**Kick-off memo: four-lift assembly vehicle**

Car plants want to bolt front axle with engine, battery and rear axle to a body while it hangs from a moving conveyor. For them we will build a driverless, battery-driven vehicle with three lifting tables, whose loads workers can nudge into line, and a lifting platform for one worker. We build to order for single plants, about 30 a year, and details will change between orders. This is a premium product: a line that never waits matters more than the lowest price.

**Loads**
- 1200 kg on any table, 2500 kg on all three, 200 kg on the platform. A table load's centre may lie 100 mm across and 200 mm along from the middle.
- The car fixes the table centres: 1420 and 1530 mm apart.

**Lifting and aligning**
- Tables take loads at 760 mm or lower and rise at least 900 mm, at 70 mm/s or faster. The platform rises at least 600 mm.
- By hand, with under 200 N: 110 mm along, 45 mm across and 1.5° of turn, each way. Otherwise the load stays centred.
- Tilt under an off-centre load: 0.5° at most.

**Travel**
- The conveyor runs at up to 0.2 m/s. Between stations: at least 0.6 m/s, also sideways. Laden stop within 0.5 m.
- Indoor concrete, with steps up to 8 mm.
- The plant provides 50 mm magnetic guide tape and a floor charging contact 22 mm high, passed on each lap.
- 48 V on board; eight hours at 1.1 kW average.

**Size**
- At most 6.7 m long, 2.6 m wide and 1.6 m high when lowered; 5.2 t empty.
- Workers step on from both sides: first step 240 mm at most, 1.5 kN under a foot.

**Safety**
- EN 1570-1 and ISO 3691-4 apply. The vehicle must detect people in its path and protect the raised worker from falling. No single failure may drop a load, and a dead lift must come down by hand.

## Design

## What the line asks

I allow 4.7 t empty, so the laden vehicle weighs 4.7 + 2.5 + 0.2 = 7.4 t. A table carries 11.8 kN. With its own moving parts, each table lift must raise 16.5 kN.

## Three choices that shape everything

| Choice | Taken | Alternative | Why it loses |
|---|---|---|---|
| Carrier | Two steered drive wheels on the centre line, four castors | Fixed wheel pair amidships | Cannot travel sideways |
| | | Four Mecanum wheels | Each bears 7.4/4 = 1.85 t and must keep contact over 8 mm steps: 18 kN suspensions instead of 8 kN |
| Lift | Scissors guide, a spiral column lifts | Ram at the scissors' foot | Lowered arms stand at 10.7°: 2 × 16.5/tan 10.7° = 175 kN, against 27 kN raised |
| | | Column alone | Would take 11.8 × (0.200 + 0.125) = 3.8 kN m of tilting |
| Float | Slide plate on rails, table on balls | Second rail pair and a turntable | About 73 mm of height instead of 40, and one more plate |

## A carrier that stays low

Two S355 box rails, 180 × 100 × 10, run between the lifts and the walkways. Half the laden weight spread over the 4.05 m between castors gives 36 × 4.05/8 = 18 kN m, or 77 MPa, and about 88 MPa where cable holes cross a rail. The rails alone would sag 7 mm. The frame stands 40 mm above the floor, to clear the charging contact, and the walkways are 224 mm high.

The wheels steer ±90° for sideways travel. Four springs press each drive unit down: 28 mm × 72.5 N/mm × 4 = 8.1 kN. It rides ±10 mm. Each twin-wheel castor is rated at 2.5 t, more than a quarter of the laden vehicle.

## Lifts that push straight up

Two stages of 850 mm arms guide each deck. A round torsion tube joins the outer arms of a stage and a box tube the inner ones, against tilt. Spherical bearings and crowned rollers accept the errors of welded arm frames, so nothing needs boring in line.

The column climbs 50 mm a turn, so force and speed stay constant. A worm gearbox drives it by chain, 25 to 40 teeth. The motor brake holds the load, and the column's overspeed catch stops a fall if brake or chain fails. For a dead lift, a hand-wind shaft with its own load brake can be reached from outside. A bar pushed through lugs props a raised lift for service.

## Loads that move by hand and then stay put

The slide plate runs ±125 mm lengthwise on two size 20 rails. The table rolls on four ball units, guided by a king pin on a cross rail: ±50 mm and ±2°.

- Worst ball: the load centre lies 150 mm across and 200 mm along, with balls at 225 and 220. That puts 80 % of 11.8 kN, 9.4 kN, on one ball; the 2° turn and the table's weight bring it to about 10 kN. The rating is 10.8 kN.
- Worst carriage: 11.8 × (1 + 200/180)/2 = 12.4 kN before the table's weight, against 17.8 kN.
- Laden table at line speed: ½ × 1350 kg × 0.2² = 27 J. Two buffers take 40 J.

Electric plungers push rollers into V notches to centre the table. Each V ends in a straight throat, so a side load cannot push the roller out.

## Torque and force, axis by axis

| Axis | Needed | Available |
|---|---|---|
| Each drive wheel | 2 % rolling: 0.7 kN; about 3 kN while all castors swivel (estimate) | 215/0.125 = 1.7 kN; peak 4.3 kN |
| Steering | 0.7 × 8.1 kN × 90/4 mm = 128 N m | 46 × 104/21 = 228 N m |
| Table lift | 16.5 kN × 50/2π × 25/40 = 82 N m before losses | Gearbox 100 N m; column 25 kN |
| Platform lift | 6.2 kN: 31 N m before losses | 38 N m |
| Locks | 193 N to shift the table on the level, some 400 N at 0.9° of tilt | 600 N, at least 470 N through the V |

## Making thirty a year

Details change between orders, so I use plate, bar and tube with welding jigs, and no stamping dies or casting patterns.

| Pieces | Material | Process and what it asks |
|---|---|---|
| Rails, skirts, outriggers | S355 box | Sawn; fixing holes made in jigs, mostly after welding |
| Housings, deck frames, shrouds | S235 sheet | Laser; housings and shrouds folded; hand-side edges broken |
| Treads, step covers | Aluminium 5052 | Turret-punched, embossed; covers and walkways folded |
| Arms, tracks | S355, 20 and 25 mm | Plasma; seats and slots milled before welding on mandrels |
| Lift decks, slide plates | S355, 15 mm | Laser, welded, then rail seats milled |
| Pivot lugs | S355 bar | Sawn, bored; bolted and dowelled after welding |
| Scissor pins, guide shafts | 42CrMo4 | Turned, induction-hardened, ground |
| Steering gears, pinions | 42CrMo4 | Turned, hobbed |
| Running pads, notch plates | Tool steel O1 | Laser, hardened, ground |
| Platform tray and rail | S235 | Sawn and laser-cut, welded |

Bought: wheel drives, castors, slewing bearings, columns, gearmotors, profile rails, ball units, lock actuators, batteries, drives, scanners and bellows.

## Power and cables

Four 48 V, 50 Ah packs lie under the walkways. Drives and controllers fill two closed bays at the rear, whose deck plates are gasketed lids. Cables run forward in two ducts through the outriggers on each side; those for the lift decks go on up the scissor arms. The traction leads pass through the hollow steering axis, where they can wind and unwind.

## Building and servicing it

1. Weld and paint the frame; fit panels and batteries.
2. Build the drive units on the bench. Level their guide blocks until the shafts slide freely, then cast resin under the blocks, so the rail tops need no machining.
3. Build each lift on the bench, bolt the table lifts into their bases and stack the floats.
4. Bolt in bases and platform lift; lay cables; screw down treads.
5. Zero the axes, proof-load the lifts and test brakes and stops.

Walkway plates lift off over the batteries and hatches over the drive units: the rear one with the platform raised, the front one after the guide beam across it is unscrewed.

## Check against the brief

| Target | Verdict |
|---|---|
| 1200/2500/200 kg, off centre | Balls, carriages and columns within rating; proof load to be tested. One ball has only some 7 % in hand, so a 125 % proof load must stand centred |
| Table centres | Met: 1420 and 1530 mm |
| Height, rise, speed | Height and rise met: 695 mm; 1000 mm and 700 mm. Speed, 78 mm/s, to be tested: column and chain must together exceed 82 % efficiency, or a larger gearbox is needed |
| Float | Met: ±125, ±50 mm, ±2°; locked, each roller has 0.6 mm of play |
| Push under 200 N | Probably missed off centre: 1.5 % rolling resistance under load and table, some 1310 kg, gives 193 N on a level deck, but even the allowed 0.5° of tilt adds 12.9 kN × sin 0.5° = 113 N. Rolling resistance must fall below 0.67 %, or the push be assisted: to be worked out. At 0.9° a freed table could roll away by itself |
| Tilt 0.5° | Probably missed low in the stroke: estimate up to 0.3° for each 50 mm that 1200 kg stands off centre across, so 0.6° at 100 mm and 0.9° with the float at its end; to be tested. Lengthwise, with the load up to 325 mm off the column, the tilt is still to be worked out. Arms and torsion tubes must together become 0.9/0.5 = 1.8 times as stiff; their sections, and the room for them when lowered, are to be worked out |
| Travel 0.6 m/s, sideways | Speed met: 0.7 m/s. Following the conveyor at 0.2 m/s, by the platform's tracking sensor, is to be tested. Starting sideways to be tested: 3 kN a wheel needs a friction of 0.37, and 0.58 when the wheel stands in a 10 mm dip; if it slips, stronger springs are needed |
| Stop in 0.5 m | To be tested; brakes alone: 7400 × 0.7²/(2 × 4800 N) = 0.38 m, which leaves 0.12/0.7 = 0.17 s for scanner, controller and brakes to react. If they take longer, the laden speed must come down towards 0.6 m/s, where 0.37 s are left |
| 8 mm steps | Missed from standstill: two castors against a step need 2 × 14 kN × 0.43 = 12 kN, over the 8.6 kN peak pull. Question to the buyer: can steps on the route be ramped? At speed to be tested: drive wheels follow ±10 mm, but the castors are unsprung, and a diagonal pair could briefly bear 2.9 t each, over their 2.5 t. With the loads 150 mm off centre across and the castors 1.45 m apart, one bears 2.9 + 2.5 × 0.15/1.45 = 3.2 t. Castors rated above that are needed; their room is to be worked out |
| Guide tape | Met lengthwise: a 50 mm tape sensor beyond each drive wheel. In sideways travel both lie along the tape and cannot measure the offset: sensors turned by 90°, or another guidance, are to be worked out |
| Charging contact | To be tested near a step: 7 mm sag and the whole 8 mm together leave 40 - 7 - 8 - 22 = 3 mm over the contact. A frame only 30 mm up would have 1 mm after its sag, and would strike the contact when one castor pair stands 8 mm lower and mid-frame drops 4 mm. The collector's brushes hang 15 mm above the floor, where the frame sags 4 mm and such a step lowers it by 6.5 mm: they spring in by 22 - 15 + 4 + 6.5 = 17.5 of their 20 mm |
| 48 V, 8 h at 1.1 kW | Not shown: new packs hold 9.6 kWh, and 8.8 would drain 92 % of it. For a reserve, and as they age, the charge on each lap must make up the rest; what a lap gives is to be worked out |
| Size | Met over guards and stop buttons: 6.09 × 2.29 × 1.46 m |
| 5.2 t empty | Not shown yet: first estimate 4.2 t, pieces add up to about 4.7 t. The folding rail, stronger castors and stiffer arm frames must fit into the 0.5 t left; their weight is to be worked out |
| Step and foot load | 224 mm, 226 over the tread bars: met. The 4 mm step covers and rear bay lids may sag some 6 mm over the openings below them: to be tested |
| No dropped load, hand lowering | Provided by brake, catch and hand-wind; to be tested |
| People in its path | Provided by scanners at the front, the rear and both sides. The rear one sees some 190° through its guard's slot, and so the whole width behind; without it reversing would need an attendant. Fields and stops to be tested |
| Protection of the raised worker | Missed: the rail stands 671 mm above the floor, at the rear only, with the worker 1.3 m up. It must be raised and closed before release. At 1.1 m it would stand 0.62 + 1.1 = 1.72 m high, over the 1.6 m allowed, so it must fold, and a switch must keep the platform down until it is up; its hinges, latches and way in are to be worked out |
| EN 1570-1, ISO 3691-4 | Missed, on the raised worker's protection at least |

## Next

The model below still lacks the folding rail, the stronger castors and the stiffer arm frames.

1. Draw the platform rail and new castors: release waits for them.
2. Size the arm frames: release waits for these too.
3. Put the steps to the buyer now: release waits for the answer, and without ramps that need stays missed.
4. Before release, bring the push on a tilted deck under 200 N and settle the sideways guidance.

design.py (build123d, millimetres) builds the pieces and their assembly, and ends with product, the parts list, where each made piece names the folder of its shop programs. Its other words: bodies: what moves as one, the first standing still; joins: how the copies of a body hold; joints: a tree, each at 0 in the pose drawn; stops: copies that meet at the end of a range; loops: pins that close a linkage; couples: gears, screws, belts and cables; rolls: how it runs on the floor; springs: their two ends; cables: drawn only; order: each copy with the way it comes from, and how far; show: about six seconds of the product at work; along: threaded on before the wire is fixed; slings: cloth or cord fast to two bodies; carries: the load of its use; yearly: how many are made in a year; spec: the ratings, loads, sizes and flows of such a product; drives: what moves each axis; tools: tool points with their payload; tolerances: datums, sizes and fits that matter, by piece. Part 1 of 7:

FILE: design.py
"""Four-lift chassis-marriage AGV: three floating tables and a worker's platform on a steered, battery-driven carrier."""
import math
from collections import defaultdict

from build123d import *
from build123d.topology.shape_core import SkipClean


# x runs across the vehicle, y along it (the platform is at the rear, -y), z up.
UP, DOWN, RIGHT, LEFT, FRONT, REAR = (0, 0, 1), (0, 0, -1), (1, 0, 0), (-1, 0, 0), (0, 1, 0), (0, -1, 0)
SIDES = (-1, 1)
STANDING = (Align.CENTER, Align.CENTER, Align.MIN)
CUT = Mode.SUBTRACT
PASS = {3: 3.4, 4: 4.5, 5: 5.5, 6: 6.6, 8: 9, 10: 11, 12: 13.5, 16: 17.5}  # clearance holes
PITCH = {3: 0.5, 4: 0.7, 5: 0.8, 6: 1, 8: 1.25, 10: 1.5, 12: 1.75, 16: 2, 20: 2.5, 36: 4}
LEAD_IN, VENT_D = 0.6, 4  # chamfer of seats; vent of closed tubes
EDGE_BREAK, FINGER_HOLE_D = 0.5, 25  # chamfer of the cut edges that a hand meets, and of holes from that size


def grid(dx, dy, x=0, y=0):
    """Four points, dx and dy to each side of x, y."""
    return [(x + i * dx, y + j * dy) for i in SIDES for j in SIDES]


def ring(radius, count, start=0):
    return [(radius * math.cos(a), radius * math.sin(a)) for a in (math.radians(start + 360 * k / count) for k in range(count))]


def at_z(points, z):
    return [(x, y, z) for x, y in points]


# ---- Carrier frame
DATUM_Z = 10  # heights are counted from this level over the floor, so the frame stands 40 up and clears the charging contact
HALF_W, HALF_L, CLEARANCE = 1000, 2900, 30
SKIRT_W, SKIRT_H, SKIRT_WALL, SKIRT_R = 60, 140, 6, 3
SKIRT_TOP, SKIRT_MID = CLEARANCE + SKIRT_H, CLEARANCE + SKIRT_H / 2
INNER_X, INNER_Y = HALF_W - SKIRT_W, HALF_L - SKIRT_W
RAIL_IN, RAIL_W, RAIL_H, RAIL_WALL = 340, 100, 180, 10
RAIL_OUT, RAIL_X, RAIL_TOP, RAIL_MID = RAIL_IN + RAIL_W, RAIL_IN + RAIL_W / 2, CLEARANCE + RAIL_H, CLEARANCE + RAIL_H / 2
RAIL_REAR = -2190
WELL_BEAM_Y = (1122, 2245)
OUTRIGGER_W, OUTRIGGER_WALL = 60, 6
OUTRIGGER_Y = (-1470, -927, -356, 215, 786, 1357, 1900)
DUCT_X, DUCT_LOW, DUCT_HIGH, POWER_DUCT_D, DUCT_D = 490, 80, 155, 70, 50  # on each side a power duct, filled to 35 %, under a signal duct
FEED_Z, FEED_D, FEED_Y = 90, 50, 165  # cable ways through rails and webs to each lift
CROSS_FEED_Y = -500  # the batteries' way across the well
TUBE, TUBE_WALL, TUBE_R = 40, 4, 4  # square tube of posts, rails and edges
EDGE_WALL = 5
DECK_TOP, DECK_T, WALL_T = 396, 6, 4
DECK_UNDER, DECK_EDGE = DECK_TOP - DECK_T, HALF_W - WALL_T
RISER_Y = {-1: -1500, 1: 1930}  # by end: -1 rear, 1 front
STEP_L, BULKHEAD_T = 620, 10
HOUSING_Y = {end: RISER_Y[end] + end * STEP_L for end in SIDES}
HOUSING_IN = 535  # half the room of the platform
HATCH_X, HATCH_Y = 335, {-1: (-2186, -1786), 1: (2205, HALF_L - WALL_T)}  # openings over the drive units
STEP_IN = 368
NOTCH_X, NOTCH_Y, NOTCH_TOP = 100, 70, 350  # lamp recess
LAMP_X, LAMP_Y, LAMP_D, LAMP_TIER, LAMP_BRACKET_W, LAMP_SCREW_Z, LAMP_SCREW_X = 958, 2863, 60, 48, 74, 147, 22
LAMP_WIRE_Z = 195
EYE_X, EYE_Y, EYE_THREAD, EYE_BOSS_D, EYE_SEAT = 942, {-1: -2060, 1: 1995}, 36, 80, 401  # the boss bears the whole 75 collar of DIN 580 M36
POST_X, POST_FOOT_Z, POST_FOOT_H, POST_BOTTOM, POST_TOP, POST_FOOT_T = 795, 268, 155, 195, 800, 6
POST_SCREWS = grid(36, 55)
BACKING_W, BACKING_H, BACKING_T = 120, 215, 8  # takes the post's screws behind the housing wall
WIRE_HOLE, SLEEVE_WALL = 16, 1.5  # cable holes are lined with sleeves and grommets
PUSH_PRESS, RUBBER_PRESS = 0.08, 0.8  # interference of what is pushed in, and of rubber
STOP_BOX, STOP_SCREWS = 80, [(-30, 0), (30, 0)]
SCANNER_Y, SCANNER_SCREWS, SCANNER_WIRE = 70, grid(62, 35), 95
GUARD_HALF, GUARD_FOOT, GUARD_SLOPE, GUARD_NOSE, GUARD_T, GUARD_SCREWS = 275, 235, 40, 180, 3, grid(260, 45)
GUARD_SLOT = (110, 146, 175)  # bottom, top, half length

# ---- Tread plates
TREAD_T, TREAD_PITCH, BAR_L, BAR_W, BAR_H = 4, 80, 40, 12, 1.5
WALK_IN, WALK_L, WALK_LIP = 397, 1140, 171
WALK_Y = [(RISER_Y[-1] + RISER_Y[1]) / 2 + k * (WALK_L + 2) for k in (-1, 0, 1)]
WALK_SCREW_X, EDGE_SCREW_X, WALK_SCREW_Y = 418, 972, (-520, 0, 520)
OUTRIGGER_SCREW_X, OUTRIGGER_SCREW_Y = 695, 14  # each plate is screwed to its three outriggers too
WALK_RIB_W, WALK_RIB_H, WALK_RIB_Y = 12, 25, (-371, -200, 200, 371)  # two in each bay; they come off with the plate, over the batteries
APRON_BOTTOM, RISER_LIP = 105, 278
LIP_ROOM = 2.5  # between a folded edge and the weldment that it hangs over
EDGE_TUBE_X = HALF_W - TREAD_T - LIP_ROOM - TUBE / 2
STEP_SCREWS = {-1: grid(288.5, 222, 683.5, -1768), 1: grid(288.5, 222, 683.5, 2292)}
CORNER_PLATE = {-1: (HOUSING_IN + 2, DECK_EDGE, -HALF_L + WALL_T, HOUSING_Y[-1] - 2), 1: (STEP_IN, DECK_EDGE, HOUSING_Y[1] + 2, HALF_L - WALL_T)}
CORNER_MID = {end: ((x0 + x1) / 2, (y0 + y1) / 2) for end, (x0, x1, y0, y1) in CORNER_PLATE.items()}
CORNER_SCREWS = {end: grid((x1 - x0) / 2 - 18, (y1 - y0) / 2 - 18) for end, (x0, x1, y0, y1) in CORNER_PLATE.items()}
CORNER_SCREWS[-1] += [(x, y / 3) for x, y in CORNER_SCREWS[-1]]
LID_SEAT_T, GASKET_W, GASKET_T = 2, 8, 3  # the rear deck plates are the switchgear's lids: each bears on a seat and squeezes a gasket round it
HATCH_SCREWS = {-1: grid(351, 140, 0, -1960), 1: grid(351, 310, 0, 2550)}
HATCH_RIB_W, HATCH_RIB_H, HATCH_RIB_Y = 12, 30, {"rear": (-205, -50, 110), "front": (-320, -185, -50, 110, 215, 335)}  # from the steering axis

# ---- Body guide on the front deck
GUIDE_Y, GUIDE_HALF, GUIDE_BEAM, GUIDE_FOOT_X, GUIDE_FOOT_T, HORN_T = 2430, 555, 100, 470, 10, 12
GUIDE_WALL = 5
GUIDE_SCREWS = grid(30, 68)
GUIDE_TOP = DECK_TOP + TREAD_T + GUIDE_FOOT_T + GUIDE_BEAM
HORN_ROOT, HORN_KNEE, HORN_TIP, HORN_HEEL = 420, 120, (635, 262), (612, 105)  # x, and heights over the beam
HORN_SLOPE = math.degrees(math.atan2(HORN_TIP[1] - HORN_KNEE, HORN_TIP[0] - HORN_ROOT))
FACING_W, FACING_T = 60, 8
PILOT_AT, PILOT_ANGLE, PILOT_D, PILOT_WALL, PILOT_L, PILOT_NOSE = (-818, 2323), -45, 80, 5, 480, 70  # lies loose on the deck

# ---- Lift bases
LIFT_Y = {"L1": 1680, "L2": 260, "L3": -1270, "L4": -2535}
TABLES = ("L1", "L2", "L3")
LIFT_HAND = {"L1": -1, "L2": 1, "L3": 1}  # L1 stands turned half round, so that its hand-wind end is over the walkway
BASE_Y = {"long": (-1735, 1054), "short": (1191, 2194)}
BASE_LIFTS = {"long": ("L2", "L3"), "short": ("L1",)}
BASE_FEET = {"long": (-1350, 35, 430), "short": (1260, 1780)}
BASE_X, BASE_TOP, BEAM_W, BEAM_H, BEAM_WALL = 365, 395, 50, 110, 6
BEAM_UNDER, BEAM_MID = BASE_TOP - BEAM_H, BASE_TOP - BEAM_H / 2
WEB_IN, WEB_T, BASE_END_T = 324, 10, 6  # 6 clear of each rail
FOOT_W, FOOT_L, FOOT_T, FOOT_BOLT_X, FOOT_BOLT_Y = 60, 120, 15, 378, 40
BEARER_W, BEARER_H, BEARER_WALL, BEARER_Y, BEARER_BOLTS = 120, 60, 10, 260, grid(224, 22)
LIFT_BOLTS = [(x, y + s * BEARER_Y) for x, y in BEARER_BOLTS for s in SIDES]
BRIDGE_Y, BRIDGE_T, SILL_Y = (-755, -255), 8, (750, 800)  # the sill shuts the well between L2 and the hood
HOOD_Y, HOOD_TAIL, HOOD_TOP, HOOD_BOTTOM, SHEET_T = (796, 1060), 660, 475, 228, 3  # a finger's room (ISO 13854) from L2's shroud
HOOD_SCREWS = grid(170, 30, 850, BEAM_MID)
HOOD_VENTS, HOOD_VENT_D, TYPE_PLATE, TYPE_PLATE_AT = [(940, 260), (940, 450)], 10, (70, 45), (885, 365)
SOCKET_Y, SOCKET_Z, SOCKET_SCREW = 560, 255, 42
WEB_COVER_AT, WEB_COVER_L, WEB_COVER_W, WEB_HOLES = (-160, 224), 200, 18, [(-180, 255), (450, 255)]  # in the long base's left web

# ---- Scissor lift, the same under all four
STROKE, PLATFORM_STROKE = 1000, 700
PLATE_T = 15
FLOOR_Z, FLOOR_HALF, FLOOR_Y = 128, 275, (-462, 485)
FLOOR_TOP = FLOOR_Z + PLATE_T
LIFT_DECK_Z = 568
LIFT_DECK_TOP = LIFT_DECK_Z + PLATE_T
ARM_L, ARM_W, PIVOT_H, PIVOT_Y = 850, 70, 55, -418
PIVOT_Z = FLOOR_TOP + PIVOT_H
RISE = (LIFT_DECK_Z - PIVOT_H - PIVOT_Z) / 2  # of one stage, lowered
SPANS = {lift: math.sqrt(ARM_L**2 - (RISE + lift / 2) ** 2) for lift in (0, PLATFORM_STROKE, STROKE)}  # from pivot to roller
SPAN = SPANS[0]
ARM_T, TRACK_T, INNER_ARM_X, ARM_GAP = 20, 25, 215, 4
SHIM_D, SHIM_T = 42, 1.8  # DIN 988; chosen at each pin to take up the plates' tolerance (EN 10029) and the welded frames'
OUTER_ARM_X = INNER_ARM_X + ARM_T + ARM_GAP
PIN_D, PIN_PLAY, PIN_HEAD_D, PIN_HEAD_H, KEEPER_R = 30, 0.05, 58, 5, 21  # pins slide in by hand, and a screw through the head keeps them
ROLLER_W = 29  # NATR 30
CLIP_Z, CLIP_GROOVE_D, CLIP_GROOVE_W = ARM_T + ROLLER_W + SHIM_T + 0.1, 28.6, 1.6  # DIN 471 30 x 1.5
PIN_L, ROLLER_PIN_L = 2 * ARM_T + ARM_GAP, 56
# Arms and tracks are machined singly and then welded in jigs, on mandrels, which hold each pair in line to 0.2. The pins run in spherical plain
# bearings and the rollers are crowned, so that the welds' pull binds nothing. The lugs are bolted and dowelled on afterwards.
JOINT_D, JOINT_W, JOINT_BALL_W, JOINT_SHOULDER_D = 47, 18, 22, 43  # ISO 12240-1 GE 30
JOINT_SEAT_D = JOINT_D - 0.03  # pressed in to a shoulder; the shim and the other arm stand in front of it
LUG_SCREW, LUG_THREAD_L, LUG_DOWEL_DEPTH, LUG_DOWEL_L = 23, 18, 18, 28
ROLLER_D, TRACK_PLAY, OVERRUN_LOW, OVERRUN_HIGH = 62, 0.8, 3, 12  # of the roller: the slot's end stops a table 19 over its stroke
COLUMN_STROKE = 1050
TRACK_END = 43  # beyond the lowered roller's centre
# Service prop (EN 1570-1): from outside, a bar is pushed through two lugs in front of the raised lower arms, and its waists drop into them.
# A table sinks 7 onto it, the platform 15. A table with 1200 kg puts 18 kN on each end: 290 MPa in the bar, 190 in the arms.
PROP_D, PROP_WAIST_D, PROP_HOLE, PROP_L, PROP_TIP, PROP_Z, PROP_GAP = 28, 26, 28.5, 640, 255, 269, 1.5
PROP_LUG_X, PROP_LUG_R, PROP_LUG_FOOT = 198, 36, {STROKE: (-100, 5), PLATFORM_STROKE: (-60, 30)}  # the foot, from the raised roller
PROP_NOTCH, PROP_RACK_Y, PROP_RACK_Z, PROP_RACK_HOLE = 36, (-625, -545, -465, -385), 250, 32  # the four bars are kept in the long base's right web
# The torsion tubes tie the two scissors together: 1200 kg at the end of the cross float rolls the deck 0.15 to 0.3 degrees
CROSS_TUBE_D, CROSS_TUBE_WALL, CROSS_TUBE_AT, ARM_BOSS_D = 76.1, 8, 212, 96
CROSS_BOX_W, CROSS_BOX_H, CROSS_BOX_WALL, CROSS_BOX_R, CROSS_BOX_AT = 150, 50, 6, 9, 170
ARM_CLAMPS = [(x, 0) for x in (-350, 80, 350)]  # holes that hold an arm on the machine
COLUMN_BOLTS, HEAD_BOLTS = grid(125, 125), ring(68, 4, 45)
SLEEVE_D, SLEEVE_Z, COLUMN_PITCH = (120, 112, 104), (150, 548), 50
CHAIN_PITCH, CHAIN_ROLLER, CHAIN_Z, ROTOR_TEETH, DRIVE_TEETH, CHAIN_LINKS = 15.875, 10.16, 296, 40, 25, 72  # ISO 606 10B-1
CHAIN_CENTRES, CHAIN_ANGLE = 311.2, 105
GEAR_AT = ring(CHAIN_CENTRES, 1, CHAIN_ANGLE)[0]
WORM_BOLTS, WORM_OFFSET, WORM_Z, WORM_D = [(x, y) for x in (-60, 60) for y in (-85, 132)], 63, 212, 136
TAKE_UP = (-3, 15)  # the gearbox slides in slots, for 2.5 % of chain wear
JACK_Y, JACK_T, JACK_W, JACK_H, JACK_Z, JACK_L = 160, 20, 60, 50, 172, 90  # a screw through a block pushes it out
JACK_BOLTS = [(s * 20, JACK_T / 2) for s in SIDES]
JACK_TAPS = [(GEAR_AT[0] + x, JACK_Y + y) for x, y in JACK_BOLTS]
CHAIN_SWITCH_AT = (50, 210)  # 5 from the chain; it stops the lift if the chain sags or parts
WIND_Z, WIND_TIP_X, WIND_NOTCH = 268, -292, 24  # the hand-wind shaft reaches out over the track, to a notch in the base's web
LIFT_FEED_X, LIFT_FEED_D = 180, 50
# The encoders call for creep speed in the lowest 230 and the top 50. Each end of the stroke has a limit switch and, behind it, a final limit.
LIMIT_D, LIMIT_PITCH, LIMIT_L, LIMIT_NOSE, LIMIT_SPACING = 12, 1, 45, 19.5, 24
LIMIT_RANGE, FINAL_RANGE = 6, 4  # below, both look up at the deck from one height: they switch at 0 and at -2, and the column's head lands at -5
FINAL_LAG = 3  # above, each switches as the rim of the roller pin's head reaches its axis: at the stroke, and 5 over it (8 on the platform)
LIMIT_LEAD = math.sqrt(PIN_HEAD_D**2 - LIMIT_SPACING**2) / 2
TOP_LIMITS = [(-LIMIT_LEAD, -LIMIT_SPACING / 2), (-LIMIT_LEAD - FINAL_LAG, LIMIT_SPACING / 2)]  # in the left prop lug, from the raised roller
MAST_AT, MAST_W, MAST_T, MAST_FLANGE, MAST_HOLE = (66, -431), 50, 6, 48, 32
MAST_H = LIFT_DECK_Z - LIMIT_RANGE - LIMIT_NOSE - FLOOR_TOP  # to the underside of its head
DRAW_WIRE_AT, JUNCTION_AT, EVALUATOR_AT = (-60, -428), (90, -360), (-70, -355)
DECK_FEED, DECK_FEED_D, ARM_CABLE_X = (-268, -330), 40, 280
WELL_FEED_Y, WELL_FEED_Z, WELL_FEED_D = (-LIFT_FEED_X, 0, LIFT_FEED_X), 93, 32

# ---- Floating tables
SHROUD_X, SHROUD_Y, SHROUD_BOTTOM = 350, 510, 419
LIFT_DECK_X, LIFT_DECK_Y = 334, 494
EDGE_W, EDGE_H, EDGE_BACK = 10, 16, 20  # safety edges are the lower rim of all four walls: they stop the lift on a foot or hand
EDGE_WIRE_Y, EDGE_WIRE_X, EDGE_WIRE_W = -200, 268, 16  # their lead's slot in the deck
# A bellows shuts in each raised scissor, and folds away inside the shroud
GAITER_X, GAITER_Y, GAITER_PLEATS, GAITER_DEPTH, GAITER_T = 331, 494, 30, 24, 3
GAITER_FOOT, GAITER_MOUTH = (348, 513), (288, 465)
GAITER_FOOT_Y, GAITER_TOP_SCREWS = (-420, 0, 420), [(s * 296, y) for s in SIDES for y in (-400, -100, 150, 400)]
SHROUD_WINDOW, SHROUD_SCREWS = (300, 460), [(x, y) for x in (-322, 322) for y in (-440, 0, 440)]
TABLE_X, TABLE_Y, TABLE_T, TABLE_HOLE_X, TABLE_HOLE_D = 310, 460, 20, 200, 70
FLOAT_ALONG, FLOAT_ACROSS, FLOAT_TURN = 125, 50, 2
# Profile rails: width, height, waist, screw, counterbore and its depth, height, gap, carriage width, body, flange, length, block, hole pitches, thread
GUIDE_20 = dict(w=20, h=17.5, waist=14.6, screw=5, head=9.5, sink=8.5, top=30, gap=4.6, wide=63, body=42, flange=10, long=77.5, block=50.5, bx=40, by=53, thread=6, rows=(0,))
GUIDE_15 = dict(w=15, h=15, waist=11, screw=4, head=7.5, sink=5.3, top=24, gap=4.3, wide=47, body=32, flange=8.9, long=61.4, block=39.4, bx=30, by=38, thread=5, rows=(0,))
GUIDE_WIDE = dict(w=42, h=9.5, waist=39, screw=4, head=8, sink=4.5, top=16, gap=3.4, wide=60, body=59, flange=6, long=73.8, block=57, bx=35, by=45, thread=4, rows=(-11.5, 11.5))  # MGW15H
RAIL_SEAT, CARRIAGE_SEAT, SEAT_ROOM, SEAT_R = 2, 1, 6, 5  # seats milled after welding; one wall of each rail's seat is its datum
LONG_RAIL_X, LONG_RAIL_L, CROSS_RAIL_L, RAIL_HOLE_PITCH, CARRIAGE_Y = 150, 760, 220, 60, 180
LONG_RAIL_HOLES, CROSS_RAIL_HOLES = ([(k - (n - 1) / 2) * RAIL_HOLE_PITCH for k in range(n)] for n in (13, 4))
# Two buffers end each way of the float and take 40 J before the strikers meet the brackets' steel horns. The locks open only at
# line speed (0.2 m/s), at which a laden table has 27 J
BUFFER_D, BUFFER_H, BUFFER_STROKE, BUFFER_Z, BUFFER_STUD = 20, 40, 12, 13, 12
BRACKET_W, BRACKET_T, BRACKET_GAP, STRIKER_W, STRIKER_T = 56, 20, 30, 35, 20
LONG_STRIKERS, CROSS_STRIKERS = [(s * 86, -30) for s in SIDES], [(0, s * 60) for s in SIDES]
SLIDE_Z = LIFT_DECK_TOP - RAIL_SEAT + GUIDE_20["top"] - CARRIAGE_SEAT
SLIDE_TOP = SLIDE_Z + PLATE_T
END_BAR_X, END_BAR_Y, END_BAR_T, END_BAR_H, END_BAR_SCREW_X = 240, 430, 20, 50, 160
FIXTURE_SCREW_X = 180  # spare screws in the end bars, for a fixture's stops
SLIDE_X, SLIDE_Y = 268, END_BAR_Y - END_BAR_X * math.tan(math.radians(FLOAT_TURN))  # the end bars stop the turn
CARRIAGE_SCREWS = [p for x, y in grid(LONG_RAIL_X, CARRIAGE_Y) for p in grid(GUIDE_20["by"] / 2, GUIDE_20["bx"] / 2, x, y)]
PADS = grid(225, 240)  # the load's centre may lie 100 across and 200 along from the table's
BALL_INSET = 20  # one ball bears each corner's whole load, and runs beside its pad's screws
BALLS = [(x, y - math.copysign(BALL_INSET, y)) for x, y in PADS]
PAD_X, PAD_Y, PAD_T, PAD_SCREW_X, NOTCH_T = 160, 104, 9.8, 50, 14.8
BALL_D, BALL_BODY_D, BALL_CUP, BALL_OUT = 38.1, 60.3, 34.9, 25.4  # heavy-duty ball unit 1 1/2 inch with a top flange
BALL_FLANGE, BALL_FLANGE_T, BALL_HOLE_D, BALL_HOLE_PITCH = 76.2, 12.7, 7.1, 58
BALL_SEAT_D, BALL_SPACER_T = 60.5, 5  # the spacer keeps the unit's cup clear of the locks' cables on the deck
BALL_HOLES = grid(BALL_HOLE_PITCH / 2, BALL_HOLE_PITCH / 2)
BALL_SCREWS = [(x + u, y + v) for x, y in BALLS for u, v in BALL_HOLES]
TABLE_UNDER = SLIDE_TOP + BALL_SPACER_T + BALL_OUT + PAD_T
TABLE_TOP = TABLE_UNDER + TABLE_T
PIVOT_PLATE_T, KING_D, KING_BUSH_D, KING_L, KING_DEPTH = 10, 20, 23, 30, 13  # the king pin is shut in between table and carriage
CLIP_L, CLIP_LEG, CLIP_T, CLIP_SCREW_X, CLIP_SCREW_Z = 150, 55, 6, 50, 645
# Each lock's roller centres the table in a V and then runs into a straight throat, where no load can push it back
LOCK_ROLLER_D, THROAT_PLAY, THROAT_LEAD, THROAT_FLOOR = 19, 0.6, 6, 12
THROAT_HALF = (LOCK_ROLLER_D + THROAT_PLAY) / 2
LONG_LOCK_X, LONG_LOCK_Y, LONG_LOCK_ANGLE, LONG_LOCK_STROKE = 55, 245, 52, 125
LONG_LOCK_SCREWS = grid(110, 42, 0, LONG_LOCK_Y)
SIDE_LOCK_X, SIDE_LOCK_Z, SIDE_LOCK_STROKE, SIDE_LOCK_FEET = -295, SLIDE_TOP, 90, [(-236, y) for y in (-130, -100, 100, 130)]  # the left one; the right one is turned half round
NOTCH_AT, NOTCH_HALF, NOTCH_BACK, NOTCH_SCREWS = (-232, -405), 68, 21, [(-45, 2), (45, 2)]
SIDE_ROLLER_Y = NOTCH_AT[1]
LOCK_RAIL_AT, LOCK_RAIL_L, LOCK_RAIL_HOLES, LOCK_CARRIAGE_Y = (-150, -333), 170, (-60, -20, 20, 60), -380  # the shoe's own guide takes the side load off the rod
SHOE_T, SHOE_LUG_W, SHOE_LUG_T, SHOE_LUG_Y = 8, 32, 12, SIDE_ROLLER_Y - 2
SHOE_Z = SLIDE_TOP - RAIL_SEAT + GUIDE_WIDE["top"]
PIN_HOLES = {"left": (-268, -85), "right": (268, -125), "corner": (285, -400)}
TABLE_PINS = {"L1": (), "L2": ("corner",), "L3": ("left", "right")}
GAP_SWITCH_END, GAP_SWITCH_X, GAP_SWITCH_Y, GAP_SWITCH_SCREW, GAP_SWITCH_SEAT = {"L2": -1, "L3": 1}, -175, 438, 12, 13  # their red wands face each other between L2 and L3

# ---- Worker's platform, about its own middle
TRAY_X, TRAY_Y = 530, 365
RIM_TOP = LIFT_DECK_Z + TUBE
RAIL_POST_TOP, TOP_BAR_Z, KNEE_BAR_Z = 1342, 1263, 973
REAR_TOE_TOP, FRONT_TOE_TOP, FRONT_TOE_T, GUSSET = 720, 700, 6, (60, 115)
TRAY_POST_X, TRAY_POST_Y = TRAY_X - TUBE / 2, -TRAY_Y + TUBE / 2
TRAY_IN_X, TRAY_IN_Y = TRAY_X - TUBE, TRAY_Y - TUBE
POLES, POLE_D, POLE_WALL, POLE_TOP = [(-320, 280), (320, 280)], 50, 3, 1258
TRAY_HOLE, TRAY_HOLE_D = (-414, 270), 45
TRAY_SCREW_X, TRAY_SCREW_Y = TRAY_POST_X - 2, (-220, 0, 220)
TRAY_RIB_X, TRAY_RIB_Y, TRAY_FEED_X, TRACKER_WIRE_Y = 420, 120, -250, 305
LEDGE_X, LEDGE_Y, LEDGE_L, LEDGE_W = (-380, -120, 120, 380), -307, 190, 20  # they bear the floor's rear edge
POST_PLUGS = {-1: dict(rear=(592, 648, KNEE_BAR_Z), left=(1268, 1319)), 1: dict(rear=(592, 640, KNEE_BAR_Z), left=(1312,))}
PLUG_HOLE, TOP_BAR_PLUG_X, RIM_PLUG_Y = 16, -378, 289
PANEL_LEFT_W, PANEL_RIGHT_W = 135, 175
CONSOLE_X, CONSOLE_L, CONSOLE_W, CONSOLE_SEAM, CONSOLE_H, CONSOLE_SCREW_X, CONSOLE_WIRE_X = -376, 222, 100, 68, 129, 85, -50
CONSOLE_FACE_T = 3  # the buttons' plate
SELECTOR_AT, SELECTOR_SCREW, SELECTOR_GLAND, PANEL_HOLE_Z = (-434, 1125), 25, 14, 1205
TRACKER_X, TRACKER_SCREW, TRACKER_SCREW_Z = 255, 20, 682
BELLOWS_X, BELLOWS_Y, PLEATS, PLEAT_DEPTH, BELLOWS_LIP = 510, 335, 22, 30, 2
BELLOWS_SCREW_X, STRIP_W, STRIP_T = (-450, -150, 150, 450), 25, 20
BELLOWS_SCREW_Y = TRAY_Y - STRIP_W / 2

# ---- Drive units and castors
DRIVE_Y = {"rear": -1965, "front": 2540}
WHEEL_D, WHEEL_W, HUB_BOLTS, MOTOR_D = 250, 90, ring(86, 6, 30), 150
AXLE_Z = WHEEL_D / 2 - DATUM_Z
FORK_X, FORK_T, FORK_HALF, FORK_END = 56, 20, 100, 128
FORK_BOLTS = [(92, -62), (92, 62), (110, -24), (110, 24)]
FORK_DOWELS, DOWEL_D, DOWEL_L = [(92, -40), (92, 40)], 8, 30
DOWEL_SLIP_D, DOWEL_SLOT_RUN = DOWEL_D + 0.03, 1  # the dowels are pressed into the gear; the fork slips over them with a reamed hole and a slot
MODULE, GEAR_TEETH, PINION_TEETH, BACKLASH = 3, 104, 21, 0.15
GEAR_Z, GEAR_W, GEAR_BOSS, PINION_W, PINION_BORE = 254, 20, 3, 22, 22
PINION_HUB_D, PINION_L, PINION_SCREW_Z = 45, 35, 28  # a set screw on the key holds it
# The traction motor's four leads cross the tyre in a channel in the gear's top, with a floor of steel under them and the bearing over them
GROOVE_W, GROOVE_START, GROOVE_DROP, GROOVE_END, GROOVE_FLOOR = 18, -14, 62, 106, 4
MOTOR_PLUG_X, MOTOR_SOCKET_D, MOTOR_SOCKET_TOP, MOTOR_PLUG_H = 186, 28, 72, 30  # the socket stays within the barrel's diameter, and passes the fork's seat
BUNG_T, BUNG_BORE, BUNG_PRESS = 12, 18, 2  # grips the leads in the bearing's bore
SERVICE_LOOP = (68, 128)  # radii: above it they wind round the axis, and the winding opens and closes as the wheel steers
PINION_X = -MODULE * (GEAR_TEETH + PINION_TEETH) / 2
SLEW_D, SLEW_OD, SLEW_W, SLEW_INNER, SLEW_OUTER, SLEW_SINK = 115, 240, 28, ring(69.5, 12, 15), ring(108.5, 12, 15), 8.6
SLEW_Z = GEAR_Z + GEAR_W + GEAR_BOSS
SPRUNG_T, REGISTER_D, REGISTER_DEPTH, RELIEF_D, RELIEF_DEPTH, SPRUNG_BORE = 20, SLEW_OD + 0.05, 4, 184, 5.5, 80  # the register sets the gears' centre distance
SPRUNG_Z = SLEW_Z + SLEW_W - REGISTER_DEPTH
SPRUNG_TOP = SPRUNG_Z + SPRUNG_T
SPRUNG_CLAMPS = grid(200, 60)  # holes that hold it on the machine
SPRUNG_L, SPRUNG_W, COUPLING_X = 644, 290, -215
SHAFTS, SHAFT_D, SUSPENSION = grid(290, 110), 30, 10
BLOCK_IN, BLOCK_W, BLOCK_L, BLOCK_T, BLOCK_BOLTS = 255, 180, 300, 40, grid(20, 110, 388)
# The rails' tops are not machined: each block is trued to the guide shafts on three levelling screws, and bedded on a cast chock
CHOCK_T, CHOCK_W, LEVEL_SCREWS, LEVEL_SCREW_L = 4, 76, [(364, 0), (416, -60), (416, 60)], 50
BLOCK_Z = RAIL_TOP + CHOCK_T
SHAFT_PILOT_D = 22
QUILL_D, QUILL_Z, QUILL_FLANGE, QUILL_PRESS, BUSH_D, GUIDE_BUSH_L = 40, (110, 275), 10, 0.04, 34, 30  # a guide sleeve with a bush at each end
SPRING_Z, SPRING_D, SPRING_WIRE, SPRING_COILS, SPRING_FREE, CUP_FLOOR = 94, 62, 9, 6, 138, 12
SPRING_TOP = BLOCK_Z - QUILL_FLANGE
# The steering gearmotor hangs beside the wheel, shaft up, in a bracket on two pillars; the bracket's edge stops the fork's flange at 93 degrees
STEER_FRAME, STEER_CASE_H, STEER_BOLTS, STEER_PILOT = 90, 140, ring(50, 4, 45), 80
STEER_MOTOR_Z, STEER_MOTOR_END, STEER_PLUG_Y = -95, -215, -185
STEER_BRACKET_X, STEER_BRACKET_HALF, STEER_BRACKET_Z, STEER_BRACKET_T = (-244, -106), 135, 239, 12
PILLARS, PILLAR_D, PILLAR_PLAY, PILLAR_SEAT, PILLAR_THREAD_L = [(-200, s * 100) for s in SIDES], 38, 0.06, 3, 24
CASTOR_X, CASTOR_H, CASTOR_D, CASTOR_W, CASTOR_TRACK, CASTOR_TRAIL, CASTOR_BOLTS = 725, 270, 200, 60, 66, 90, grid(95, 70)  # twin wheels roll round as they swivel: 6 kN turns all four, laden
CASTOR_Y = {end: RISER_Y[end] + end * STEP_L / 2 for end in SIDES}

# ---- Electrics
PANEL_X, PANEL_Y, PANEL_W, PANEL_L, PANEL_SCREWS = 732, -2530, 304, 668, grid(130, 322)
PANEL_T = 8  # aluminium: it spreads the drives' heat
PANEL_TOP = SKIRT_TOP + SHEET_T + PANEL_T
PANEL_OPENING = (PANEL_X - PANEL_W / 2 - 8, PANEL_X + PANEL_W / 2 + 8, PANEL_Y - PANEL_L / 2 - 4, PANEL_Y + PANEL_L / 2 + 30)
DEVICES = {"Servo drive": (56, 150, 110), "Contactor": (70, 70, 85), "Main fuse": (40, 100, 45), "Converter": (120, 160, 60), "Bus bar": (50, 160, 50),
           "Vehicle controller": (130, 150, 60), "Safety controller": (70, 110, 100), "Radio": (45, 110, 90),
           "Junction box": (60, 100, 30), "Guide sensor": (40, 160, 28), "Tag reader": (50, 80, 28), "Lock converter": (56, 120, 60), "Precharge unit": (40, 100, 45), "Main switch": (70, 70, 55),
           "Antenna": (50, 80, 24), "Branch fuses": (40, 100, 45), "Control fuses": (44, 110, 70), "Edge evaluator": (40, 80, 30), "Motor coupling": (40, 80, 43),
           "Reset station": (60, 90, 36), "Sounder": (60, 60, 30)}
WALL_DEVICES = ("Main switch", "Antenna", "Reset station", "Sounder")  # on the rear right housing
SERVO_X, SERVO_Y = (-108, -36, 36, 108), 190
LAYOUT = {1: [("Contactor", -112, 0), ("Contactor", -38, 0), ("Precharge unit", 22, 0), ("Branch fuses", 70, 0), ("Main fuse", 120, -10), ("Converter", -85, -200), ("Contactor", 28, -200), ("Bus bar", 100, -200)],
          -1: [("Safety controller", -112, 0), ("Control fuses", -50, 0), ("Radio", 0, 0), ("Bus bar", 60, 0), ("Lock converter", 121, 0), ("Vehicle controller", -70, -200)]}
BOARD_AT, BOARD_W, BOARD_L, BOARD_T, BOARD_HOLES, STANDOFF_H = (75, -190), 100, 150, 1.6, grid(45, 70) + [(-45, 0), (45, 0)], 10
TERMINALS = [(x, y) for x in (-41, 41) for y in (-52, -20, 20, 52)]  # supply and bus, left lamps, right lamps, pendant, L1 to L4
BATTERY_X, BATTERY_W, BATTERY_L, BATTERY_H, BATTERY_BOLTS = 730, 380, 420, 135, grid(140, 225)
BAY_Y, BAY_T, BAY_Z = [sum(OUTRIGGER_Y[k:k + 2]) / 2 for k in (1, 4)], 6, CLEARANCE + 10
MAIN_SWITCH_AT, ANTENNA_AT, UNDER_Z, GUIDE_SENSOR_Z = (-2450, 280), (-2650, 320), 62 - DATUM_Z, 55 - DATUM_Z
RESET_AT, SOUNDER_AT = (-2300, 335), (-2300, 235)
# Cables: single cores of 35 mm2; hybrids (power, brake, encoder) of 10, 6, 2.5 and 1 mm2; the traction motor's single leads of 6 mm2
POWER_D, LIFT_CABLE_D, WHEEL_CABLE_D, PLATFORM_CABLE_D, STEER_CABLE_D, MOTOR_LEAD_D, TRUNK_D, SIGNAL_D, COAX_D = 11, 21, 18, 14, 10, 7, 8, 6, 5
# Both switchgear bays are shut all round. Each cable leaves by a hole of its own in a rubber entry, in the bulkhead or in the floor.
ENTRY_X, ENTRY_Z, ENTRY_L, ENTRY_W, ENTRY_RIM = 720, 355, 330, 32, 4
BULKHEAD_WAYS = {  # by side: distance from the middle, diameter
    1: {"front stop": (570, SIGNAL_D), "front lamp": (584, SIGNAL_D), "scanner": (598, SIGNAL_D), "collector minus": (660, POWER_D), "battery minus": (732, POWER_D),
        "collector plus": (835, POWER_D), "battery plus": (860, POWER_D), **{f"{t} motor": (PANEL_X + x, LIFT_CABLE_D) for t, x in zip(TABLES, SERVO_X)}},
    -1: {**{f"{t} locks": (568 + 14 * k, SIGNAL_D) for k, t in enumerate(TABLES)}, **{f"{t} trunk": (646 + 14 * k, TRUNK_D) for k, t in enumerate(TABLES)},
         "pendant": (610, SIGNAL_D), "front lamp": (718, SIGNAL_D), "guide sensor": (732, SIGNAL_D), "tag reader": (746, SIGNAL_D), "front stop": (786, SIGNAL_D),
         "scanner": (800, SIGNAL_D), "front scanner": (814, SIGNAL_D), "pendant stop": (864, TRUNK_D),
         **{name: (PANEL_X - x, d) for name, x, d in zip(("rear wheel", "rear steering", "front wheel", "front steering"), SERVO_X, (WHEEL_CABLE_D, STEER_CABLE_D) * 2)}}}
DROP_X, DROP_Y, DROP_L, DROP_W = 560, -2520, 532, 24  # the floor's entry, beside the panel
WELL_WAYS = (  # by sleeve of the platform's bearers
    {"rear scanner": SIGNAL_D, "rear stop": SIGNAL_D, "rear lamp": SIGNAL_D, "L4 trunk": TRUNK_D, "L4 stop": SIGNAL_D, "antenna": COAX_D, "charge coil": SIGNAL_D, "reset": SIGNAL_D, "sounder": SIGNAL_D},
    {"24 V": POWER_D, "plus": POWER_D, "minus": POWER_D},
    {"L4 motor": PLATFORM_CABLE_D, "main coils": SIGNAL_D, "drive bus": TRUNK_D, "scanner": SIGNAL_D, "front lamp": SIGNAL_D, "front stop": SIGNAL_D})
ONE_SIDED = {"rear scanner": -1, "L4 trunk": -1, "L4 stop": -1, "L4 motor": 1}
GUIDE_LEAD_Y = RAIL_REAR - SKIRT_W - 16  # the rear guide sensor's lead leaves the left bay here
# The collector runs between the wheels' tracks; its sprung brushes reach under the frame, onto a ramped floor contact 22 high
COLLECTOR_X, COLLECTOR_W, COLLECTOR_L, COLLECTOR_Z, COLLECTOR_SCREWS = 585, 110, 160, (40 - DATUM_Z, 100 - DATUM_Z), grid(40, 12, 0, 124 - DATUM_Z)
BRUSH_X, BRUSH_W, BRUSH_L, BRUSH_Z = 25, 30, 110, 15 - DATUM_Z


# ================================================================ Features that many pieces share
def facing(point, axis):
    """The place at point whose z runs along axis."""
    return Plane(origin=point, z_dir=axis).location


def block(x0, x1, y0, y1, z0, z1, mode=Mode.ADD):
    with Locations(((x0 + x1) / 2, (y0 + y1) / 2, (z0 + z1) / 2)):
        Box(abs(x1 - x0), abs(y1 - y0), abs(z1 - z0), mode=mode)


def rods(d, points, axis, length, mode=Mode.ADD):
    with Locations(*[facing(p, axis) for p in points]):
        Cylinder(d / 2, length, align=STANDING, mode=mode)


def holes(d, points, axis, depth):
    rods(d, points, axis, depth, CUT)


def blind_taps(d, points, axis, depth):
    """A thread of that depth, over a core hole that is two pitches deeper and ends in the drill's point."""
    core = d - PITCH[d]
    holes(d, points, axis, depth)
    holes(core, points, axis, depth + 2 * PITCH[d])
    with Locations(*[facing(p, axis) * Pos(0, 0, depth + 2 * PITCH[d]) for p in points]):
        Cone(core / 2, 0, 0.3 * core, align=STANDING, mode=CUT)


def countersinks(d, points, axis):
    """For ISO 10642 heads."""
    with Locations(*[facing(p, axis) for p in points]):
        Cone(1.12 * d, PASS[d] / 2, 1.12 * d - PASS[d] / 2, align=STANDING, mode=CUT)


def lead_ins(d, points, axis):
    with Locations(*[facing(p, axis) for p in points]):
        Cone(d / 2 + LEAD_IN, d / 2, LEAD_IN, align=STANDING, mode=CUT)


def seats(d, points, z0, z1):
    """Bores along z with a lead-in at both ends."""
    holes(d, at_z(points, z0), UP, z1 - z0)
    lead_ins(d, at_z(points, z0), UP)
    lead_ins(d, at_z(points, z1), DOWN)


def circles(d, points):
    with Locations(*points):
        Circle(d / 2, mode=CUT)


def rectangle(x0, x1, y0, y1, r=0, mode=Mode.ADD):
    with Locations(((x0 + x1) / 2, (y0 + y1) / 2)):
        RectangleRounded(abs(x1 - x0), abs(y1 - y0), r, mode=mode) if r else Rectangle(abs(x1 - x0), abs(y1 - y0), mode=mode)


def outline(points, mode=Mode.ADD):
    area = sum(a[0] * b[1] - a[1] * b[0] for a, b in zip(points, points[1:] + points[:1]))
    Polygon(*(points if area > 0 else points[::-1]), align=None, mode=mode)


def near(sketch, points):
    """The sketch's corners at those points."""
    return [sketch.vertices().sort_by_distance((x, y, 0))[0] for x, y in points]


def box_section(w, h, wall, r, plane):
    with BuildSketch(plane) as section:
        RectangleRounded(w, h, r)
        RectangleRounded(w - 2 * wall, h - 2 * wall, r - wall, mode=CUT) if r > wall else Rectangle(w - 2 * wall, h - 2 * wall, mode=CUT)
    return section.sketch


def strip(path, t, radii, plane):
    """The section of a bent sheet: path is its middle line, radii its inside radii."""
    points = [Vector(*p) for p in path]
    ways = [(b - a).normalized() for a, b in zip(points, points[1:])]
    edges, ends = [], []
    for side in SIDES:
        off = [Vector(-w.Y, w.X) * (side * t / 2) for w in ways]
        here = start = points[0] + off[0]
        for k, r in enumerate(radii):
            a, b, corner = ways[k], ways[k + 1], points[k + 1]
            back = (r + t / 2) * math.tan(math.acos(a.dot(b)) / 2)
            centre = corner - a * back + Vector(-a.Y, a.X) * math.copysign(r + t / 2, a.cross(b).Z)
            p, q = corner - a * back + off[k], corner + b * back + off[k + 1]
            edges += [Edge.make_line(here, p), Edge.make_three_point_arc(p, centre + (corner - centre).normalized() * (p - centre).length, q)]
            here = q
        edges.append(Edge.make_line(here, points[-1] + off[-1]))
        ends.append((start, points[-1] + off[-1]))
    return plane * Face(Wire(edges + [Edge.make_line(a, b) for a, b in zip(*ends)]))


def flange(start, end, out, t, drop, ears=0):
    """Folds a flange down from the edge start-end of a sheet that lies on z = 0; it is drop deep, and its leg is wider by ears at each end."""
    a, b, out = Vector(*start), Vector(*end), Vector(*out)
    along = (b - a).normalized()
    plane = Plane(a, x_dir=out, z_dir=out.cross(Vector(*UP)))
    extrude(strip([(-t, t / 2), (1.5 * t, t / 2), (1.5 * t, -drop)], t, [t], plane), (b - a).length, dir=along)
    if ears:
        p, q = a - along * ears + out * t, b + along * ears + out * 2 * t
        block(p.X, q.X, p.Y, q.Y, -drop, -2 * t)


def turned(profile):
    """Revolves (radius, z) points about z."""
    with BuildSketch(Plane.XZ) as section:
        outline(profile)
    revolve(section.sketch, Axis.Z)


def dressed(blank, t, *seams):
    """A piece of sheet t thick, with its cut edges broken on both faces; those in the planes of its seams are covered, and stay square."""
    with BuildPart() as piece:
        add(blank)
        normals = defaultdict(list)
        for face in piece.faces():
            for edge in face.edges():
                normals[edge].append(face.normal_at(edge @ 0.5))
        square = [e for e, n in normals.items() if abs(n[0].dot(n[-1])) < 0.01 and abs(e.length - t) > 0.01]
        free = [e for e in square if all(abs(seam.to_local_coords(e @ 0.5).Z) > 0.01 for seam in seams)]
        chamfer([e for e in free if not (e.is_closed and 2 * e.radius < FINGER_HOLE_D)], EDGE_BREAK)
    return piece.part


def tread_field(x0, x1, y0, y1, keep_off=(), plane=Plane.XY):
    """The places of the tread bars whose middles lie in that field, off the circles (x, y, radius)."""
    half = TREAD_PITCH / 2
    nx, ny = int((x1 - x0) // half), int((y1 - y0) // half)
    spots = [((x0 + x1) / 2 + (i - nx / 2) * half, (y0 + y1) / 2 + (j - ny / 2) * half, 45 + 90 * (i % 2)) for i in range(nx + 1) for j in range(ny + 1) if (i + j) % 2 == 0]
    return [plane.location * Location((x, y, 0), (0, 0, a)) for x, y, a in spots if all(math.hypot(x - u, y - v) > r + BAR_L / 2 + 12 for u, v, r in keep_off)]


def tread_bar():
    with BuildPart() as bar:
        with BuildSketch():
            Rectangle(BAR_L + 2 * BAR_H, BAR_W + 2 * BAR_H)
        with BuildSketch(Plane.XY.offset(BAR_H)):
            Rectangle(BAR_L, BAR_W)
        loft(ruled=True)
    return bar.part.solid()


def embossed(plate, places):
    """The plate with its edges broken, and a bar pressed up at each place on its underside."""
    plate, bar = dressed(plate, TREAD_T), tread_bar()
    with SkipClean():
        return plate.solid().fuse(Compound([bar.moved(at * Pos(0, 0, TREAD_T)) for at in places])).cut(Compound([bar.moved(at) for at in places]))


def tread_screws(points, d=5):
    holes(PASS[d], at_z(points, 0), UP, TREAD_T)
    countersinks(d, at_z(points, TREAD_T), DOWN)


def round_screws(points):
    return [(x, y, 6) for x, y in points]


def spur_teeth(teeth, plane):
    """Involute teeth of 20 degrees, with the first one on +x."""
    pitch_r, angle = MODULE * teeth / 2, math.radians(20)
    base_r, tip_r, root_r = pitch_r * math.cos(angle), pitch_r + MODULE, pitch_r - 1.25 * MODULE
    involute = lambda a: math.tan(a) - a
    half = lambda r: (math.pi * MODULE / 2 - BACKLASH) / (2 * pitch_r) + involute(angle) - involute(math.acos(min(base_r / r, 1)))
    polar = lambda r, a: (r * math.cos(a), r * math.sin(a), 0)
    neck = root_r + 0.35 * MODULE
    low = max(base_r, neck)
    edges = []
    for k in range(teeth):
        a, step = 2 * math.pi * k / teeth, 2 * math.pi / teeth
        foot = half(low) + 0.2 * MODULE / root_r
        for s in SIDES:
            edges.append(Edge.make_line(polar(root_r, a + s * foot), polar(neck, a + s * half(low))))
            if low > neck:
                edges.append(Edge.make_line(polar(neck, a + s * half(low)), polar(low, a + s * half(low))))
            edges.append(Edge.make_three_point_arc(*[polar(r, a + s * half(r)) for r in (low, (low + tip_r) / 2, tip_r)]))
        edges.append(Edge.make_three_point_arc(*[polar(tip_r, a + s * half(tip_r)) for s in (-1, 0, 1)]))
        edges.append(Edge.make_three_point_arc(*[polar(root_r, a + b) for b in (foot, step / 2, step - foot)]))
    return plane * Face(Wire(edges))


# ================================================================ Carrier frame
def skirt_beam(half):
    """A mitred beam along x; its outer face looks to -y."""
    with BuildPart() as beam:
        extrude(box_section(SKIRT_W, SKIRT_H, SKIRT_WALL, SKIRT_R, Plane.YZ), half, both=True)
        for s in SIDES:
            split(bisect_by=Plane((s * (half - SKIRT_W / 2), 0, 0), z_dir=(-s, -1, 0)), keep=Keep.TOP)
    return beam.part


def scanner_holes(x):
    holes(6, [(x + u, -SKIRT_W / 2, v) for u, v in SCANNER_SCREWS + GUARD_SCREWS], FRONT, SKIRT_WALL)
    holes(WIRE_HOLE, [(x + SCANNER_WIRE, -SKIRT_W / 2, 0)], FRONT, SKIRT_W)

def make_side_skirt():
    with BuildPart() as beam:
        add(skirt_beam(HALF_L))
        scanner_holes(SCANNER_Y)
    return beam.part


def make_end_skirt(end):
    with BuildPart() as beam:
        add(skirt_beam(HALF_W))
        holes(5, [(s * LAMP_X + k * LAMP_SCREW_X, -SKIRT_W / 2, LAMP_SCREW_Z - SKIRT_MID) for s in SIDES for k in SIDES], FRONT, SKIRT_WALL)
        scanner_holes(0)
        if end > 0:
            holes(5, [(x, SKIRT_W / 2, GUIDE_SENSOR_Z - SKIRT_MID) for x in device_screws("Guide sensor")], REAR, SKIRT_WALL)
        else:
            middle = -HALF_L + SKIRT_W / 2
            holes(5, [(x, LIFT_Y["L4"] - BELLOWS_SCREW_Y - middle, SKIRT_H / 2) for x in BELLOWS_SCREW_X], DOWN, SKIRT_WALL)
            holes(6, [(s * PANEL_X + x, PANEL_Y + y - middle, SKIRT_H / 2) for s in SIDES for x, y in PANEL_SCREWS if y < 0], DOWN, SKIRT_WALL)
    return beam.part


def make_front_skirt():
    return make_end_skirt(1)


def make_rear_skirt():
    return make_end_skirt(-1)


TABLE_FEED_Y = {t: LIFT_Y[t] + LIFT_HAND[t] * FEED_Y for t in TABLES}
RAIL_FEEDS = [*TABLE_FEED_Y.values(), CROSS_FEED_Y]


def main_rail(side):
    with BuildPart() as rail:
        extrude(box_section(RAIL_W, RAIL_H, RAIL_WALL, 12, Plane.XZ.offset(-RAIL_REAR)), INNER_Y - RAIL_REAR, dir=FRONT)
        holes(10, [(side * (FOOT_BOLT_X - RAIL_X), y + s * FOOT_BOLT_Y, RAIL_H / 2) for feet in BASE_FEET.values() for y in feet for s in SIDES], DOWN, RAIL_WALL)
        holes(10, [(side * (u - RAIL_X), y + v, RAIL_H / 2) for y in DRIVE_Y.values() for u, v in BLOCK_BOLTS], DOWN, RAIL_WALL)
        holes(5, [(side * (WALK_SCREW_X - RAIL_X), y + v, RAIL_H / 2) for y in WALK_Y for v in WALK_SCREW_Y], DOWN, RAIL_WALL)
        holes(FEED_D, [(-RAIL_W / 2, y, FEED_Z - RAIL_MID) for y in RAIL_FEEDS], RIGHT, RAIL_W)
    return rail.part


def make_left_main_rail():
    return main_rail(-1)


def make_right_main_rail():
    return main_rail(1)


def make_rear_cross_beam():
    with BuildPart() as beam:
        extrude(box_section(SKIRT_W, SKIRT_H, SKIRT_WALL, SKIRT_R, Plane.YZ), INNER_X, both=True)
        holes(6, [(s * PANEL_X + x, PANEL_Y + y - RAIL_REAR + SKIRT_W / 2, SKIRT_H / 2) for s in SIDES for x, y in PANEL_SCREWS if y > 0], DOWN, SKIRT_WALL)
        holes(5, [(x, -SKIRT_W / 2, GUIDE_SENSOR_Z - SKIRT_MID) for x in device_screws("Guide sensor")], FRONT, SKIRT_WALL)
    return beam.part


def make_well_beam():
    with BuildPart() as beam:
        extrude(box_section(SKIRT_W, SKIRT_H, SKIRT_WALL, SKIRT_R, Plane.YZ), RAIL_IN, both=True)
        holes(5, [(x, SKIRT_W / 2, UNDER_Z - SKIRT_MID) for x in device_screws("Tag reader")], REAR, SKIRT_WALL)
    return beam.part


def make_outrigger():
    with BuildPart() as beam:
        extrude(box_section(OUTRIGGER_W, RAIL_H, OUTRIGGER_WALL, 6, Plane.YZ), INNER_X - RAIL_OUT)
        for d, z in ((POWER_DUCT_D, DUCT_LOW), (DUCT_D, DUCT_HIGH)):
            holes(d, [(DUCT_X - RAIL_OUT, -OUTRIGGER_W / 2, z - RAIL_MID)], FRONT, OUTRIGGER_W)
        holes(5, [(OUTRIGGER_SCREW_X - RAIL_OUT, k * OUTRIGGER_SCREW_Y, RAIL_H / 2) for k in (-1, 0, 1)], DOWN, OUTRIGGER_WALL)
    return beam.part


def make_collector_outrigger():
    with BuildPart() as beam:
        add(make_outrigger())
        holes(6, [(COLLECTOR_X - RAIL_OUT + x, -OUTRIGGER_W / 2, z - RAIL_MID) for x, z in COLLECTOR_SCREWS], FRONT, OUTRIGGER_WALL)
    return beam.part


def make_edge_tube():
    """Carries the walkway's outer edge."""
    middle = (RISER_Y[-1] + RISER_Y[1]) / 2
    with BuildPart() as tube:
        extrude(box_section(TUBE, TUBE, EDGE_WALL, 6, Plane.XZ), (RISER_Y[1] - RISER_Y[-1]) / 2, both=True)
        holes(5, [(EDGE_SCREW_X - EDGE_TUBE_X, y + v - middle, TUBE / 2) for y in WALK_Y for v in WALK_SCREW_Y], DOWN, EDGE_WALL)
    return tube.part


def riser_blank():
    with BuildPart() as plate:
        with BuildSketch():
            outline([(STEP_IN, RAIL_TOP), (RAIL_OUT, RAIL_TOP), (RAIL_OUT, CLEARANCE), (INNER_X, CLEARANCE), (INNER_X, SKIRT_TOP), (DECK_EDGE, SKIRT_TOP), (DECK_EDGE, DECK_UNDER), (STEP_IN, DECK_UNDER)])
            circles(POWER_DUCT_D, [(DUCT_X, DUCT_LOW)])
            circles(DUCT_D, [(DUCT_X, DUCT_HIGH)])
        extrude(amount=BULKHEAD_T / 2, both=True)
    return plate.part


def make_riser():
    return dressed(riser_blank(), BULKHEAD_T)


def bulkhead_blank():
    with BuildPart() as plate:
        with BuildSketch():
            outline([(RAIL_OUT, CLEARANCE), (INNER_X, CLEARANCE), (INNER_X, SKIRT_TOP), (DECK_EDGE, SKIRT_TOP), (DECK_EDGE, DECK_UNDER), (RAIL_OUT, DECK_UNDER)])
            rectangle(DUCT_X - POWER_DUCT_D / 2, DUCT_X + POWER_DUCT_D / 2, CLEARANCE + 25, CASTOR_H - 15, 20, CUT)  # the front harness passes; at the rear it lies outside the bay
            rectangle(ENTRY_X - ENTRY_L / 2, ENTRY_X + ENTRY_L / 2, ENTRY_Z - ENTRY_W / 2, ENTRY_Z + ENTRY_W / 2, 8, CUT)
        extrude(amount=BULKHEAD_T / 2, both=True)
    return plate.part


def make_bulkhead():
    return dressed(bulkhead_blank(), BULKHEAD_T)


def make_castor_plate():
    with BuildPart() as plate:
        with BuildSketch():
            Rectangle(280, STEP_L - 2 * BULKHEAD_T)
            circles(12, CASTOR_BOLTS)
        extrude(amount=20)
    return plate.part


def bay_floor_blank():
    with BuildPart() as plate:
        with BuildSketch():
            Rectangle(BATTERY_W + 20, OUTRIGGER_Y[2] - OUTRIGGER_Y[1] - OUTRIGGER_W)
            RectangleRounded(BATTERY_W - 160, BATTERY_L - 160, 20, mode=CUT)
            circles(6, BATTERY_BOLTS)
        extrude(amount=BAY_T)
    return plate.part


def make_bay_floor():
    return dressed(bay_floor_blank(), BAY_T)


def make_suspension_block():
    """With the guide shafts in its bushes it is levelled until they slide freely; its screws are tightened once the chock has cured."""
    with BuildPart() as part:
        block(BLOCK_IN, BLOCK_IN + BLOCK_W, -BLOCK_L / 2, BLOCK_L / 2, 0, BLOCK_T)
        seats(QUILL_D, [(x, y) for x, y in SHAFTS if x > 0], 0, BLOCK_T)
        holes(PASS[10], at_z(BLOCK_BOLTS, 0), UP, BLOCK_T)
        holes(10, at_z(LEVEL_SCREWS, 0), UP, BLOCK_T)
    return part.part


def bearer(half):
    """A channel on its back; it is welded in with its legs down."""
    with BuildPart() as channel:
        block(-half, half, -BEARER_W / 2, BEARER_W / 2, 0, BEARER_H)
        block(-half, half, -BEARER_W / 2 + BEARER_WALL, BEARER_W / 2 - BEARER_WALL, BEARER_WALL, BEARER_H, CUT)
    return channel.part


def make_lift_bearer():
    with BuildPart() as channel:
        add(bearer(WEB_IN))
        holes(PASS[16], at_z(BEARER_BOLTS, 0), UP, BEARER_WALL)
    return channel.part


WELL_Y = (-INNER_Y, RAIL_REAR - SKIRT_W)


def make_platform_bearer():
    with BuildPart() as channel:
        add(bearer((WELL_Y[1] - WELL_Y[0]) / 2))
        middle = LIFT_Y["L4"] - sum(WELL_Y) / 2
        holes(PASS[16], [(middle + x, y, 0) for x, y in BEARER_BOLTS], UP, BEARER_WALL)
        holes(WELL_FEED_D, [(middle + x, -BEARER_W / 2, FLOOR_Z - WELL_FEED_Z) for x in WELL_FEED_Y], FRONT, BEARER_W)
    return channel.part


def housing_wall(side, end):
    """The side and the end wall of a corner, about that corner, with the lamp's notch."""
    long, wide, t = HALF_L - abs(HOUSING_Y[end]), HALF_W - (HOUSING_IN if end < 0 else 0), WALL_T
    with BuildPart() as wall:
        extrude(strip([(-side * t / 2, -end * long), (-side * t / 2, -end * t / 2), (-side * wide, -end * t / 2)], t, [t], Plane.XY), DECK_TOP - SKIRT_TOP, dir=UP)
        block(0, -side * NOTCH_X, 0, -end * NOTCH_Y, 0, NOTCH_TOP - SKIRT_TOP, CUT)
        x, z = side * (POST_X - HALF_W), POST_FOOT_Z - SKIRT_TOP
        holes(PASS[6], [(x + u, 0, z + v) for u, v in POST_SCREWS], (0, -end, 0), t)
        holes(WIRE_HOLE, [(x, 0, z)], (0, -end, 0), t)
        if (side, end) == (1, -1):  # main switch
            y, z = MAIN_SWITCH_AT[0] + HALF_L, MAIN_SWITCH_AT[1] - SKIRT_TOP
            holes(4, [(0, y + v, z) for v in device_screws("Main switch")], LEFT, t)
            holes(50, [(0, y, z)], LEFT, t)
            for name, (y, z) in (("Antenna", ANTENNA_AT), ("Reset station", RESET_AT), ("Sounder", SOUNDER_AT)):
                holes(4, [(0, y + HALF_L + v, z - SKIRT_TOP) for v in device_screws(name)], LEFT, t)
                holes(WIRE_HOLE, [(0, y + HALF_L, z - SKIRT_TOP)], LEFT, t)
    return wall.part
